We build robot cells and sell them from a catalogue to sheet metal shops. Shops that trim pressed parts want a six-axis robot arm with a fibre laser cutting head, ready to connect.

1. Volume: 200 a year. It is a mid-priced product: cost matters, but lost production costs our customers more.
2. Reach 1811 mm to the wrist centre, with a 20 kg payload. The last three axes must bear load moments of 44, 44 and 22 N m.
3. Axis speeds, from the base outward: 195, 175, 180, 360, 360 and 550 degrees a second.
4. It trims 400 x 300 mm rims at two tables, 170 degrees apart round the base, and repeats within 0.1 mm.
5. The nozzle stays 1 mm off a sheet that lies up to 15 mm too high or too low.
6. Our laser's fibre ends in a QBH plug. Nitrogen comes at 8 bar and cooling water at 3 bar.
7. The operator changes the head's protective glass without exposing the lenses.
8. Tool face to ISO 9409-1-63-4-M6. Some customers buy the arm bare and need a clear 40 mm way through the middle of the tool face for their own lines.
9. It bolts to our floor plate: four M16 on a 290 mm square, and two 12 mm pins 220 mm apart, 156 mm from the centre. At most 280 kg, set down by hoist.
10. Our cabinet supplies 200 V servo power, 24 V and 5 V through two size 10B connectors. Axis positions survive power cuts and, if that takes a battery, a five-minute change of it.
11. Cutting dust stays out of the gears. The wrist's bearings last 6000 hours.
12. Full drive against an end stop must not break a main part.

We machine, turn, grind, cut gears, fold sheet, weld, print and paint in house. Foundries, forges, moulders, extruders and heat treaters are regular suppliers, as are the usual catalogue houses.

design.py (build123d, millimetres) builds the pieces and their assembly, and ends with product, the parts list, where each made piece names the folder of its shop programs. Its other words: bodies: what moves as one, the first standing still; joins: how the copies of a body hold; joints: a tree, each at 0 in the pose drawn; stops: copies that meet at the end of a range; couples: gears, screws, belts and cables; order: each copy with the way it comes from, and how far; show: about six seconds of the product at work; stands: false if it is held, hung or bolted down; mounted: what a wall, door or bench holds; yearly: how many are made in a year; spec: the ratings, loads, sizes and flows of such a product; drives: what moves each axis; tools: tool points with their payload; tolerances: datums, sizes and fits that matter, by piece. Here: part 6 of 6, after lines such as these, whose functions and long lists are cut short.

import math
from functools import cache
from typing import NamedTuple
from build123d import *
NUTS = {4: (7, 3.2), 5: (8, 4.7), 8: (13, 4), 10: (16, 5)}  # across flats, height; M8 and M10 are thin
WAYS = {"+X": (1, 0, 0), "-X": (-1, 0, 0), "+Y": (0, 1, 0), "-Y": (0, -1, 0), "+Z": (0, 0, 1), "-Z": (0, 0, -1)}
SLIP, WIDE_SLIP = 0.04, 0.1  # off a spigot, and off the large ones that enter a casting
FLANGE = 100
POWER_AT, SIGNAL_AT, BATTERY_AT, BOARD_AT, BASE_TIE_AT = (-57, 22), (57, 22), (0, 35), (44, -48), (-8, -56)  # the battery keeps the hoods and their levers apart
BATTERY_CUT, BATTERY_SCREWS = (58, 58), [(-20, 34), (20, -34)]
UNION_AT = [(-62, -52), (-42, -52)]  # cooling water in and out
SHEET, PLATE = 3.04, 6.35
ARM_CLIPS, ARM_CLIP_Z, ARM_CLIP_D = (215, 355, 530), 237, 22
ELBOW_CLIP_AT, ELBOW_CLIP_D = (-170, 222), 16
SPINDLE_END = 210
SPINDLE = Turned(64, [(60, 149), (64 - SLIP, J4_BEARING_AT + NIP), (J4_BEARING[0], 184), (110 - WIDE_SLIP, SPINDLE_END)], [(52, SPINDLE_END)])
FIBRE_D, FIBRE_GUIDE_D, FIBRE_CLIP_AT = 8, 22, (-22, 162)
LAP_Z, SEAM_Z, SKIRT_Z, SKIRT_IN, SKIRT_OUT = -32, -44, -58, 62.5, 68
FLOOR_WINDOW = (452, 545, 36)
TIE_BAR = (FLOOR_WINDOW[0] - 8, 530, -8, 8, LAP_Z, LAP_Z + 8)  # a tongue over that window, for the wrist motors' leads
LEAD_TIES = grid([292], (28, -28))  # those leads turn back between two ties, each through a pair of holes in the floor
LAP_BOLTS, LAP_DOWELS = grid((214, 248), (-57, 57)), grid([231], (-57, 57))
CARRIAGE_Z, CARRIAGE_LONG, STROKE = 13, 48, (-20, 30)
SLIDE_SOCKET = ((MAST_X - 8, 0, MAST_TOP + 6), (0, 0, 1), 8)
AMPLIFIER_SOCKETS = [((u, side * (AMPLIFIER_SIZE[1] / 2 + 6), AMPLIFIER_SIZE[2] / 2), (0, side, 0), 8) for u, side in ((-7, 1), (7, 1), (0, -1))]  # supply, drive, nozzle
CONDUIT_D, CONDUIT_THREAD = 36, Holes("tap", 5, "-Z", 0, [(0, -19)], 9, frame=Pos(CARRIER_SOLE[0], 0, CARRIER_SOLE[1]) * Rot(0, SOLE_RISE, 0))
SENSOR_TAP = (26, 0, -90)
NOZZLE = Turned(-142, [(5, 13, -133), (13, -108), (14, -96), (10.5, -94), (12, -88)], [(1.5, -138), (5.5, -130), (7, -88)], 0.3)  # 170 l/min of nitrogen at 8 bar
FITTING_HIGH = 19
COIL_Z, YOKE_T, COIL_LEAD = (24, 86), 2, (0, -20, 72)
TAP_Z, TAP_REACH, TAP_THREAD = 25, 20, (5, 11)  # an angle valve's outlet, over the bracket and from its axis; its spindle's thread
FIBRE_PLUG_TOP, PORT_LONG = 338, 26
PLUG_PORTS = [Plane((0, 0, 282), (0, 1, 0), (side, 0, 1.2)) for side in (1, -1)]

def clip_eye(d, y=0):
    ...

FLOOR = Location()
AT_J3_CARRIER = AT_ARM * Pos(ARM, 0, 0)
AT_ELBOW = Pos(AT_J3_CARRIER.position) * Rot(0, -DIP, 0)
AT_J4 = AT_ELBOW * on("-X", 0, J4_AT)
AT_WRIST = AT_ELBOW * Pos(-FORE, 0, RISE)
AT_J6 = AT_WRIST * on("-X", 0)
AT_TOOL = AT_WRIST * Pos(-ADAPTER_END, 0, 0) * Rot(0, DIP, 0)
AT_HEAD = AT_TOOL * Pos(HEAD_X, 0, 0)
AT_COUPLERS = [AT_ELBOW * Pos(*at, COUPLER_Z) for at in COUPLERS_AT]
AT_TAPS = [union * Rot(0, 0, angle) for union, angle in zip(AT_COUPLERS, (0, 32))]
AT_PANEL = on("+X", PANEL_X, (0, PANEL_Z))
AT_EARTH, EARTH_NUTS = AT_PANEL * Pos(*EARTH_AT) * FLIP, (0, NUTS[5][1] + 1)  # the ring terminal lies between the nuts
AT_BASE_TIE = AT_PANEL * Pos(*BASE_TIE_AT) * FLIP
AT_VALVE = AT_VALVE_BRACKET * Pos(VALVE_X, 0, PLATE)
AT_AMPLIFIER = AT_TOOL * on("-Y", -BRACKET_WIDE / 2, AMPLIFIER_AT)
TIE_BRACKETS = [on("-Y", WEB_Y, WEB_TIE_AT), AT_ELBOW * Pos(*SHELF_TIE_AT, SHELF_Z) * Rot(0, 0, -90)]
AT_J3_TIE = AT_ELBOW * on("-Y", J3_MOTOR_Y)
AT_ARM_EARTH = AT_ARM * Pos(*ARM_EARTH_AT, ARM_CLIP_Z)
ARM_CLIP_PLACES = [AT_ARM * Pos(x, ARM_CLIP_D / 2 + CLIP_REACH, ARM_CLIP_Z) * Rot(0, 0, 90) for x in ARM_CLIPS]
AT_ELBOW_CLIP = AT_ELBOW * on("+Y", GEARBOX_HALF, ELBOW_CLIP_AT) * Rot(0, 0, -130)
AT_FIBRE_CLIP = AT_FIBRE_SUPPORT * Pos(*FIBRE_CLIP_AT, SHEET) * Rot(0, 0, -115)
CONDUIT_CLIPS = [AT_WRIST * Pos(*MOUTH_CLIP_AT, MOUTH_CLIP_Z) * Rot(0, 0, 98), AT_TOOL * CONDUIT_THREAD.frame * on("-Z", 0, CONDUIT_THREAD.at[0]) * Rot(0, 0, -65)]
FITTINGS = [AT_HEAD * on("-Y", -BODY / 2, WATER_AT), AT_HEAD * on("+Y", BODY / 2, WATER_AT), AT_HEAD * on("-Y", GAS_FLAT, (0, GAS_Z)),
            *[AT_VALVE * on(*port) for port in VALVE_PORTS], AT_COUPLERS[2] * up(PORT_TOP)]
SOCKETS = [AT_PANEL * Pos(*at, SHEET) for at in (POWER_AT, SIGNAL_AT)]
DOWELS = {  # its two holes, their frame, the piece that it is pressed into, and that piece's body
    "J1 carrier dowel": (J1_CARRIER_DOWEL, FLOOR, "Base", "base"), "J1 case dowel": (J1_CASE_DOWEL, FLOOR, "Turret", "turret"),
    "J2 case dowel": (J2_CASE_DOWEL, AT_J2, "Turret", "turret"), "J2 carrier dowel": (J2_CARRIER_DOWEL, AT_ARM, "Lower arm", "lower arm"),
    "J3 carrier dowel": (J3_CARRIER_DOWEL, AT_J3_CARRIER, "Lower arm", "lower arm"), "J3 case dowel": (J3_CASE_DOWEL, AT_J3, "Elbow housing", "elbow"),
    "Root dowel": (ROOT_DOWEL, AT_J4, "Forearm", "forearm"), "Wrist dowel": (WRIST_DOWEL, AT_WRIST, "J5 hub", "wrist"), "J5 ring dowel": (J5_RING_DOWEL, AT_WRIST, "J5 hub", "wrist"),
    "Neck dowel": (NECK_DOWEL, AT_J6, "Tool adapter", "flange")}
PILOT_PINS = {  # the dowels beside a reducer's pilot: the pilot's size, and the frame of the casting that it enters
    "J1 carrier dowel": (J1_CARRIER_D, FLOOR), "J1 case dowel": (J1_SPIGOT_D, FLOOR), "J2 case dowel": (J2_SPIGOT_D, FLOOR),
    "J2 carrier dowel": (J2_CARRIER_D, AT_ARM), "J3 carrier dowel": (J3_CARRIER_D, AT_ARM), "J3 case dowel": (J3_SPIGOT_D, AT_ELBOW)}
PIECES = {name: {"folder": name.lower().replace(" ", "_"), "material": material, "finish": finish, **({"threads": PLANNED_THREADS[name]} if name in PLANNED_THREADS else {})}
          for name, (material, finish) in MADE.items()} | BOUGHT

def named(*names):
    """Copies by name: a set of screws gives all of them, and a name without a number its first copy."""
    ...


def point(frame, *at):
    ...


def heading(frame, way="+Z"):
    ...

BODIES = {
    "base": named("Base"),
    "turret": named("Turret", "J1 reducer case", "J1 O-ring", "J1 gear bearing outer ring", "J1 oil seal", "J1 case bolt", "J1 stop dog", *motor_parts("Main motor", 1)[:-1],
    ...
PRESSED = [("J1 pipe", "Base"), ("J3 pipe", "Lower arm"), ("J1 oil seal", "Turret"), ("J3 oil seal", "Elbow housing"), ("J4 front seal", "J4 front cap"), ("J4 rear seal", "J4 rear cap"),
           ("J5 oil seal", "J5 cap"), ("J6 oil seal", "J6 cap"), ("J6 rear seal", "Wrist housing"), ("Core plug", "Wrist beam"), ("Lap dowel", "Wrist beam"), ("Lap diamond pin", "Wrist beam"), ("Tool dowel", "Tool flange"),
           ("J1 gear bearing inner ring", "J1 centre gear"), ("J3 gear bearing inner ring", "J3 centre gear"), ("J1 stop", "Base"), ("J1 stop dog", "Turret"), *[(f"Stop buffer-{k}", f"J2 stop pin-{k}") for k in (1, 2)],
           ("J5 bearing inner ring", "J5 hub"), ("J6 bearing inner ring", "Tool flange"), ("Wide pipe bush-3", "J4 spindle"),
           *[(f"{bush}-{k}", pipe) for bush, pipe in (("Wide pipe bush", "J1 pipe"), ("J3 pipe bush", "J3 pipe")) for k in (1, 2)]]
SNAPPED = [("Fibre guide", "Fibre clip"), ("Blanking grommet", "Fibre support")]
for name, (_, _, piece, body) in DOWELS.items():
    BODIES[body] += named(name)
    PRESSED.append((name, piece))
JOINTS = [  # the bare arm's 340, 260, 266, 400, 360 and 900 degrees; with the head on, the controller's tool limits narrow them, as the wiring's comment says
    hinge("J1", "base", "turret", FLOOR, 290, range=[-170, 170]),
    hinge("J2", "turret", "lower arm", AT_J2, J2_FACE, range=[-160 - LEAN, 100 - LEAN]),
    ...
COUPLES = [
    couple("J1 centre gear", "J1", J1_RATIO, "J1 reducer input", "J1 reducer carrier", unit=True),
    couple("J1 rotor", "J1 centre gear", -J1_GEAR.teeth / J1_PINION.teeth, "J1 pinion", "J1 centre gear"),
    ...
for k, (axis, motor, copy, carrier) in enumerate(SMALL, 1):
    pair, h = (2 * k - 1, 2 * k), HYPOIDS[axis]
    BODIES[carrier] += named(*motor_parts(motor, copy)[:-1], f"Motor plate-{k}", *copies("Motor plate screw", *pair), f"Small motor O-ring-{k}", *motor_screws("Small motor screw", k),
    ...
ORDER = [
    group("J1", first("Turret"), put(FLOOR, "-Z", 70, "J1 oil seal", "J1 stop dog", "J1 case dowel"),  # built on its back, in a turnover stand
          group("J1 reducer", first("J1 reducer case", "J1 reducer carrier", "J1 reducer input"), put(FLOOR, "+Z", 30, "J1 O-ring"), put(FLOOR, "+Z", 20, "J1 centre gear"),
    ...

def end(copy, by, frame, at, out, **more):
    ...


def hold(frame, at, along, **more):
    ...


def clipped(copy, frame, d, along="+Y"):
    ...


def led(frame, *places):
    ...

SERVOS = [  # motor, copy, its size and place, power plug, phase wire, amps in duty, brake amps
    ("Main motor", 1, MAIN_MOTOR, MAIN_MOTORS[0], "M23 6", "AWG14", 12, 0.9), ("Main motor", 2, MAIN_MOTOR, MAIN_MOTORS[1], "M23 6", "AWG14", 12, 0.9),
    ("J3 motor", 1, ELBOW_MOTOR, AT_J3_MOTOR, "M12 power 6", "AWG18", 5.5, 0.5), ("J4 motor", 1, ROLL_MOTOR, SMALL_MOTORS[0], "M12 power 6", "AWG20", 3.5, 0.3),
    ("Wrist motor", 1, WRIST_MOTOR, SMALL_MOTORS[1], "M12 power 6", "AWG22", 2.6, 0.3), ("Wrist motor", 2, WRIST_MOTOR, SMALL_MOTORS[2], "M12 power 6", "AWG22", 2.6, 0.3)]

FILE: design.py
ENDS = {
    **{name: end("Connector panel-1", f"heavy-duty {pins}", SOCKETS[k], (0, y, -14), "-Z", drawn=f"{('Power', 'Signal')[k]} socket-1", amps=amps, keyed="coding pins")
       for name, k, y, pins, amps in (("power", 0, 16, 8, 16), ("small power", 0, -8, 29, 10), ("signal", 1, 0, 42, 10))},
    "backup": {"board": "Backup board-1", "ref": "J2", "after": "Board screw-1"},
    **{name: end(f"Water union-{k}", "fitting", AT_PANEL, (*UNION_AT[k - 1], SHEET - 20), "-Z") for k, name in enumerate(("water in", "water out"), 1)},
    **{name: end(f"Elbow union-{k}", "fitting", AT_COUPLERS[k - 1], (0, 0, -20), "-Z") for k, name in enumerate(("arm water 1", "arm water 2", "arm gas"), 1)},
    **{f"tool water {k}": end(copy, "fitting", AT_TAPS[k - 1], (-TAP_REACH, 0, TAP_Z), "-X") for k, copy in enumerate(named("Needle valve", "Stop cock"), 1)},
    "tool gas": end("Push-in fitting-6", "fitting", FITTINGS[5], (0, 0, FITTING_HIGH), "+Z"),
    "arm earth": end("Arm earth screw-1", "ring M5", AT_ARM_EARTH, (0, 0, 0), "+X", row=heading(AT_ARM_EARTH), fitted_in_place=True),
    "coil": end("Valve coil-1", "lead", AT_VALVE, COIL_LEAD, "-Y"),
    "gas out": end("Push-in fitting-5", "fitting", FITTINGS[4], (0, 0, FITTING_HIGH), "+Z"),
    "amplifier": end("Height amplifier-1", "M8 4", AT_AMPLIFIER, *AMPLIFIER_SOCKETS[0][:2], keyed="pins here, sockets at the drive's outlet", fitted_in_place=True),
    "head water": end("Push-in fitting-2", "fitting", FITTINGS[1], (0, 0, FITTING_HIGH), "+Z"),
    "head gas": end("Push-in fitting-3", "fitting", FITTINGS[2], (0, 0, FITTING_HIGH), "+Z"),
    "plug water": end("Fibre plug-1", "fitting", AT_HEAD * PLUG_PORTS[0].location, (0, 0, PORT_LONG), "+Z"),
}
EARTH_ENDS = {"socket earth": end("Power socket-1", "ferrule", SOCKETS[0], (0, -28, -14), "-Z"),
              "earth": end("Earth nut-1", "ring M5", AT_EARTH, (0, 0, NUTS[5][1]), "+X", row=heading(AT_EARTH))}
WIRES = [("VALVE+", "signal.25", "coil.1", "AWG24 PTFE flex red", 0.2), ("VALVE-", "signal.26", "coil.2", "AWG24 PTFE flex black", 0.2)]
HEIGHT_CORES = [("+24V", "brown", 0.8), ("FOLLOW", "white", 0), ("0V", "blue", 0.8), ("TOUCH", "black", 0)]
CABLES = [
    {"kind": "4x0.25 screened robot cable", "d": 4.2, "from": "signal", "to": "amplifier",
     "cores": [[net, str(27 + k), str(1 + k), colour, load] for k, (net, colour, load) in enumerate(HEIGHT_CORES)]},
    *[{"kind": f"{colour} PU hose 6x4", "d": 6, "from": start, "to": finish} for colour, start, finish in (
        ("black", "water in", "arm water 1"), ("black", "water out", "arm water 2"), ("black", "gas out", "arm gas"),
        ("white", "tool water 1", "head water"), ("white", "tool water 2", "plug water"), ("white", "tool gas", "head gas"))]]
CONTACTS = {True: (f"power.{k}" for k in range(1, 9)), False: (f"small power.{k}" for k in range(1, 30))}
for axis, (motor, copy, size, frame, plug, gauge, amps, brake) in enumerate(SERVOS, 1):
    (power_at, power_out, _), (encoder_at, encoder_out, _) = size.sockets
    carrier = "case" if -power_at[2] < size.lengths[0] else "brake" if -power_at[2] < sum(size.lengths[:2]) else "encoder"
    ENDS[f"m{axis}"] = end(f"{motor} {carrier}-{copy}", plug, frame, power_at, power_out, keyed=f"sleeve marked J{axis}", fitted_in_place=True)
    ENDS[f"e{axis}"] = end(f"{motor} encoder-{copy}", "M12 8", frame, encoder_at, encoder_out, keyed=f"sleeve marked J{axis}", fitted_in_place=True)
    cores = [("U", gauge, "red", amps), ("V", gauge, "white", amps), ("W", gauge, "black", amps), ("PE", gauge, "green-yellow", 0),
             ("BRAKE+", "AWG22", "yellow", brake), ("BRAKE-", "AWG22", "blue", brake)]
    WIRES += [(f"J{axis} {net}", next(CONTACTS[wire == "AWG14"]), f"m{axis}.{pin}", f"{wire} PTFE flex 600 V {colour}", load) for pin, (net, wire, colour, load) in enumerate(cores, 1)]
    WIRES += [(f"BAT{axis}", f"backup.{2 * axis - 1}", f"e{axis}.5", "AWG26 PTFE flex orange", 0), ("GND", f"backup.{2 * axis}", f"e{axis}.6", "AWG26 PTFE flex grey", 0)]
    CABLES.append({"kind": "4x0.25 screened robot cable, twisted pairs", "d": 4.2, "from": "signal", "to": f"e{axis}",
                   "cores": [[f"J{axis} {net}", str(4 * axis - 4 + pin), str(pin), colour, load]
                             for pin, (net, colour, load) in enumerate((("+5V", "red", 0.2), ("0V", "black", 0.2), ("DATA+", "green", 0), ("DATA-", "yellow", 0)), 1)]})
WIRES.append(("ARM PE", next(CONTACTS[False]), "arm earth.1", "AWG18 PTFE flex 600 V green-yellow", 0))
HOLDS = {
    "base": hold(AT_BASE_TIE, (0, -32, 118), "+Z", tie="Base tie bracket-1"),
    "turret": hold(TIE_BRACKETS[0], (20, 0, 40), "+Y", tie="Tie bracket-1"),
    "table": hold(FLOOR, (-10, 190, 374.5), "+Y", tie="Loop bracket-1"),
    "loop": hold(FLOOR, (-10, 250, 374.5), "+Y", tie="Loop bracket-1"),
    **{f"arm {k}": clipped(f"Arm clip-{k}", frame, ARM_CLIP_D, "-Y") for k, frame in enumerate(ARM_CLIP_PLACES, 1)},
    "post": hold(AT_J3_TIE, (44, -8, 128), "+Z", tie="J3 tie bracket-1"),
    "ledge": hold(AT_J3_TIE, (45, 64, 118), "-Z", tie="J3 tie bracket-1"),
    "shelf": hold(TIE_BRACKETS[1], (16, 0, 40), (0, -1, 1), tie="Tie bracket-2"),
    "gearbox": clipped("Elbow clip-1", AT_ELBOW_CLIP, ELBOW_CLIP_D),
    **{name: hold(AT_WRIST, (*at, LAP_Z + 13), way, tie="Forearm-1") for name, at, way in zip(("floor 1", "floor 2"), LEAD_TIES, ("-X", "+X"))},
    "bay": hold(AT_WRIST, (FLOOR_WINDOW[0] + 16, 0, TIE_BAR[5] + 6), "+X", tie="Forearm-1"),
    "dress": hold(AT_ELBOW, (-15, -12, 236), (-1, 0.2, 0.5)),
    "mouth": clipped("Conduit clip-1", CONDUIT_CLIPS[0], CONDUIT_D),
    "head": clipped("Conduit clip-2", CONDUIT_CLIPS[1], CONDUIT_D, "-Y"),
    "fan": hold(AT_HEAD, (4, -56, 78), (0.7, 0.25, 1)),
}


def covered(cover, *via):
    return {"via": list(via), "cover": cover}


J4_WAY = led(AT_J4, (0, 0, SPINDLE.start), (0, 0, SPINDLE_END + 26))
FIBRE_GUIDE_WAY = led(AT_FIBRE_CLIP, *[clip_eye(FIBRE_GUIDE_D, y) for y in (-40, -12, 0, 12, 40)])
RUNS = [
    ["power", 148, "base"], ["small power", 136, "base"], ["signal", 148, "base"], ["backup", 125, "base"], ["water in", 125, "base"], ["water out", 120, "base"],
    ["base", 482, [20, -3, 130], [0, 0, 222], [0, 0, 392], "turret"],
    covered("sleeve", "turret", 255, [5, 15, 500], [45, 22, 500], [70, 12, 440], [58, -4, 402], "m1"),
    covered("sleeve", "turret", 155, [2, 12, 520], [15, 22, 560], "e1"),
    covered("sleeve", "turret", 255, [-20, 5, 505], [-60, 18, 480], [-110, 24, 440], [-150, 22, 440], "m2"),
    covered("sleeve", "turret", 350, [-15, -25, 510], [-60, -80, 470], [-90, -130, 400], [-135, -148, 400], "e2"),
    covered("braid", "turret", 480, [12, 0, 520], [58, 2, 545], [80, 20, 510], [74, 48, 470], [78, 80, 425], [74, 125, 386], [30, 155, 376], "table", 60, "loop"),
    ["coil", 385, [206, -12, 415], [190, -2, 390], [178, 25, 385], [168, 75, 380], [115, 118, 368], [35, 148, 366], "table"],
    ["gas out", 275, [185, 98, 370], [105, 128, 364], [30, 152, 364], "table"],
    covered("braid", "loop", 525, [-40, 330, 395], [-130, 350, 490], [-130, 290, 590], "arm 1", 141, "arm 2", 176, "arm 3"),
    ["arm 3", 145, "arm earth"],
    covered("braid", "arm 3", 660, *led(AT_J3_CARRIER, (-150, 0, 275), (-60, 0, 292), (-10, 0, 265), (0, 0, 165), (0, 0, 12)), *led(AT_ELBOW, (30, -60, -5)), "post"),
    covered("braid", "post", 130, *led(AT_ELBOW, (44, -152, 28)), "ledge"),
    covered("sleeve", "post", 195, *led(AT_ELBOW, (32, -150, 25), (18, -120, 64), (3, -85, 60)), "m3"),
    covered("sleeve", "ledge", 205, *led(AT_ELBOW, (20, -62, 64), (-14, -90, 62), (-4, -130, 52)), "e3"),
    covered("braid", "ledge", 185, *led(AT_ELBOW, (22, -42, 92), (44, -36, 135)), "shelf"),
    covered("sleeve", "shelf", 300, *led(AT_ELBOW, (-10, 0, 222), (-50, 85, 232), (-110, 100, 245)), "gearbox"),
    covered("conduit 12", "gearbox", 480, *led(AT_ELBOW, (-265, 70, 95), (-320, 20, 0), (-305, -25, -45), (-250, -60, -38)), "e4"),
    covered("conduit 12", "gearbox", 405, *led(AT_ELBOW, (-245, 70, 100), (-292, 10, 20), (-272, -50, -8)), "m4"),

    covered("braid", "shelf", 610, *J4_WAY, *led(AT_WRIST, (460, 20, 0)), "floor 1", 100, *led(AT_WRIST, (258, 0, -18)), "floor 2", 185, "bay"),
    *[["bay", long, *led(AT_WRIST, *[(x, side * y, z) for x, y, z in way]), f"{plug}{axis}"] for axis, side in ((5, 1), (6, -1))
      for plug, long, way in (("m", 130, [(504, 18, -45)]), ("e", 140, [(490, 4, -10), (508, 20, -20), (508, 30, -45), (485, 32, -59)]))],
    *[covered("sleeve", "ledge", long, *led(AT_ELBOW, *way), name) for name, long, way in (
        ("arm water 1", 170, [(14, -30, 88)]), ("arm water 2", 185, [(24, -34, 94), (58, -20, 110)]), ("arm gas", 210, [(20, -16, 88), (46, 12, 110)]))],
    *[covered("sleeve", name, long, "dress") for name, long in (("tool water 1", 82), ("tool water 2", 110), ("tool gas", 130))],
    covered("braid", "shelf", 75, "dress", 618, *J4_WAY, "mouth"),
    covered("conduit 26", "mouth", 840, [-570, -90, 1287], [-603, -228, 1232], [-652, -305, 1168], [-712, -305, 1109], [-802, -239, 1091], [-893, -124, 1111], "head"),
    covered("spiral", "head", 155, *led(AT_HEAD, (4, -38, -26), (-16, -52, 15)), "fan"),
    ["fan", 600, [-945, -48, 1305], [-894, -45, 1362], [-840, -45, 1380], [-813, -50, 1352], [-849, -75, 1285], [-920, -105, 1200], [-975, -85, 1125], "head gas"],
    ["fan", 410, [-935, -45, 1325], [-873, -35, 1470], [-925, -10, 1525], "plug water"],
    ["fan", 300, [-950, -35, 1305], [-945, 20, 1330], [-965, 70, 1310], [-995, 80, 1270], "head water"],
    ["head", 290, *led(AT_TOOL, (-118, -52, -22), (-116, -64, 25), (-98, -46, 100), (-66, -36, 142)), "amplifier"],
]
HARNESSES = [
    {"name": "Arm", "after": "Conduit clip screw-2", "ends": ENDS, "holds": HOLDS, "runs": RUNS, "wires": WIRES, "cables": CABLES},
    {"name": "Earth", "after": "Earth nut-1", "ends": EARTH_ENDS, "runs": [["socket earth", 62, "earth"]], "wires": [("PE", "socket earth.1", "earth.1", "AWG14 PTFE flex 600 V green-yellow", 0)]},
    {"name": "Battery", "after": "Board screw-1", "runs": [["cells", 90, "board"]],
     "ends": {"cells": end("Battery case-1", "lead", AT_PANEL, (BATTERY_AT[0], BATTERY_AT[1] - BATTERY_CUT[1] / 2 + 0.4, -42), "-Y"), "board": {"board": "Backup board-1", "ref": "J1"}},
     "wires": [("CELL", "cells.1", "board.1", "AWG24 red", 0.01), ("GND", "cells.2", "board.2", "AWG24 black", 0.01)]},
    {"name": "Plug cooling", "runs": [["body", 370, [-1005, -82, 1300], [-1025, -55, 1430], [-1028, -20, 1510], "plug"]],
     "ends": {"body": end("Push-in fitting-1", "fitting", FITTINGS[0], (0, 0, FITTING_HIGH), "+Z"),
              "plug": end("Fibre plug-1", "fitting", AT_HEAD * PLUG_PORTS[1].location, (0, 0, PORT_LONG), "+Z")},
     "cables": [{"kind": "clear PU hose 6x4", "d": 6, "from": "body", "to": "plug"}]},
    {"name": "Height drive", "runs": [["amplifier", 260, *led(AT_TOOL, (-30, -33, 130), (-70, -28, 195), (-92, -16, 245), (-72, -6, 275)), "drive"]],
     "ends": {"amplifier": end("Height amplifier-1", "M8 4", AT_AMPLIFIER, *AMPLIFIER_SOCKETS[1][:2], keyed="sockets here, pins at the supply"), "drive": end("Slide motor-1", "M8 4", AT_TOOL, *SLIDE_SOCKET[:2])},
     "cables": [{"kind": "4x0.14 black cable", "d": 3.5, "from": "amplifier", "to": "drive",
                 "cores": [[net.replace("TOUCH", "GAP"), str(k), str(k), colour, load] for k, (net, colour, load) in enumerate(HEIGHT_CORES, 1)]}]},
    {"name": "Height sensor", "runs": [["amplifier", 170, *led(AT_TOOL, (-30, -30, -30), (-36, -12, -80), (-60, 0, -95)), "nozzle"]],
     "ends": {"amplifier": end("Height amplifier-1", "SMA", AT_AMPLIFIER, *AMPLIFIER_SOCKETS[2][:2]), "nozzle": end("Nozzle insulator-1", "lead", AT_HEAD, SENSOR_TAP, "+X")},
     "cables": [{"kind": "black coax", "d": 3, "from": "amplifier", "to": "nozzle"}]},
    {"name": "Delivery fibre", "after": "Arm clip screw-3",  # its sleeve slides in the guide at the elbow, so that the whole length takes up the twist
     "ends": {"head": end("Fibre plug-1", "lead", AT_HEAD, (0, 0, FIBRE_PLUG_TOP), "+Z"), "source": {"by": "open", "at": [545, -530, 690], "out": [-0.2, 0.1, -1]}},
     "runs": [covered("yellow sleeve", "head", 3730, [-950, -5, 1570], [-865, -35, 1575], [-700, -130, 1455], [-530, -220, 1350], [-345, -250, 1315], [-150, -190, 1365], *FIBRE_GUIDE_WAY,
               [195, -65, 1395], [250, 0, 1335], [285, 40, 1220], [265, 60, 980], [255, 60, 800], [260, 40, 530], [280, 5, 315], [315, -80, 140], [375, -215, 65],
               [445, -360, 140], [500, -455, 330], "source")],
     "cables": [{"kind": "yellow armoured fibre", "d": FIBRE_D - 1, "from": "head", "to": "source"}]},
    {"name": "Gas supply", "runs": [["valve", 1010, [208, -40, 368], [222, -85, 310], [262, -115, 225], [335, -130, 150], [465, -125, 115], [550, -15, 135], [470, 100, 160], "bottle"]],
     "ends": {"valve": end("Push-in fitting-4", "fitting", FITTINGS[3], (0, 0, FITTING_HIGH), "+Z"), "bottle": {"by": "open", "at": [320, 12, 120], "out": [0.7, 0.6, 0.7]}},
     "cables": [{"kind": "grey PU hose 6x4", "d": 6, "from": "valve", "to": "bottle"}]},
]


def hold_place(piece, d, at, zone):
    TOLERANCES.setdefault(piece, {"features": []})["features"].append({"at": list(at), "d": d, "position": zone})


# The castings' dowel holes are reamed through jigs that centre in the pilot bores, and the lap's two holes in one set-up. Reducers are accepted to the wider zone.
REAMED_ZONE, REDUCER_ZONE, PILOT_ZONES = 0.05, 0.17, {"Base": 0.06, "Turret": 0.06, "Lower arm": 0.12, "Elbow housing": 0.06}
TOLERANCES = {}
for name, (pilot, casting_frame) in PILOT_PINS.items():
    (hole, _), frame, casting, _ = DOWELS[name]
    out, reducer = WAYS[hole.way][2], "{} reducer {}".format(*name.split())
    pilot_z, in_casting = hole.level + (2 * out if "carrier" in name else -out), casting_frame.inverse() * frame
    hold_place(casting, pilot, point(in_casting, 0, 0, pilot_z), PILOT_ZONES[casting])
    hold_place(casting, hole.size, point(in_casting, *hole.at[0], hole.level - 3 * out), REAMED_ZONE)
    hold_place(reducer, pilot - WIDE_SLIP, (0, 0, pilot_z), REDUCER_ZONE)
    hold_place(reducer, hole.size, (*hole.at[0], hole.level + 3 * out), REDUCER_ZONE)
for at in LAP_DOWELS:
    hold_place("Forearm", 6, (*at, LAP_Z + 3), REAMED_ZONE)
    hold_place("Wrist beam", 6, (*at, LAP_Z - 3), REAMED_ZONE)


def servo(joint, motor, k, rated, peak, speed, **more):
    return {"joint": joint, "by": [f"{motor} stator-{k}", f"{motor} rotor-{k}"], "rated": rated, "peak": peak, "speed": speed, "brake": True, **more}


def taught(station, angles, seconds, **more):
    return {"move": {f"J{k}": angle + station * (k == 1) for k, angle in enumerate(angles, 1)} | {"height": 25 * (angles == ABOVE)}, "seconds": seconds, **more}


TABLES = (-85, 85)
ABOVE, SEAM_START = (0, -18, 6, -90, -12, 90), (0, -21, 0, -90, -21, 90)
SEAM = [(12, -23, 2, -60, -24, 66), (11, -33, 13, -63, -22, 68), (9, -43, 25, -63, -20, 67), (0, -42, 24, -90, -18, 90),
        (-9, -43, 25, -117, -20, 113), (-11, -33, 13, -117, -22, 112), (-12, -23, 2, -120, -24, 114), SEAM_START]
SHOW = [taught(TABLES[0], ABOVE, 0.9), taught(TABLES[0], SEAM_START, 0.3), *[taught(TABLES[0], angles, 0.32, steady=True) for angles in SEAM],
        taught(TABLES[0], ABOVE, 0.25), taught(TABLES[1], ABOVE, 1.3), taught(TABLES[1], SEAM_START, 0.3), taught(0, (0,) * 6, 0.9)]

product = {
    "name": "Six-axis laser cutting robot",
    "yearly": 200,
    "pieces": PIECES,
    "bodies": BODIES,
    "joins": [[*named(*pair), "press"] for pair in PRESSED] + [[*named(*pair), "snap"] for pair in SNAPPED],
    "joints": JOINTS,
    "stops": [{"joint": "height", "at": limit, "between": named("Slide carriage", "Height slide")} for limit in STROKE],
    "couples": COUPLES,
    # Total ratios 142.5, 171, 148, 72, 72 and 33; the cycloidal trains pass 85 % and the hypoid trains 65 to 70 %.
    # The amplifier holds the wrist's peaks to 2.5 times its allowed loads of 44, 44 and 22 N m, which is what the gears' bearings bear.
    "drives": [servo("J1", "Main motor", 1, 960, 2450, 195), servo("J2", "Main motor", 2, 1160, 2950, 175), servo("J3", "J3 motor", 1, 410, 1030, 180),
               servo("J4", "J4 motor", 1, 88, 110, 360), servo("J5", "Wrist motor", 1, 59, 110, 360), servo("J6", "Wrist motor", 2, 27, 55, 550, **{"with": "J5"}),
               {"joint": "height", "by": named("Height slide", "Slide carriage"), "rated": 130, "peak": 300, "speed": 200, "brake": True}],  # 0.095 N m at 3000 rpm on a lead of 4
    "tools": [{"on": "Tool flange-1", "at": point(AT_J6, 0, 0, FLANGE), "payload_kg": 20}],
    "tolerances": TOLERANCES,
    "order": ORDER,
    "show": SHOW,
    "spec": {"grams": 254000,  # the 250 kg arm, and an estimated 4 kg of laser head and dress
             "flows": [{"of": "nitrogen", "bar": 8, "in": point(FITTINGS[2], 0, 0, -2), "out": point(AT_HEAD, 0, 0, NOZZLE.start + 12), "bore": 2},
                       {"of": "water", "bar": 3, "in": point(FITTINGS[1], 0, 0, -2), "out": point(FITTINGS[0], 0, 0, -2), "bore": 2}]},
    "stands": False,
    "mounted": ["Base-1"],
}
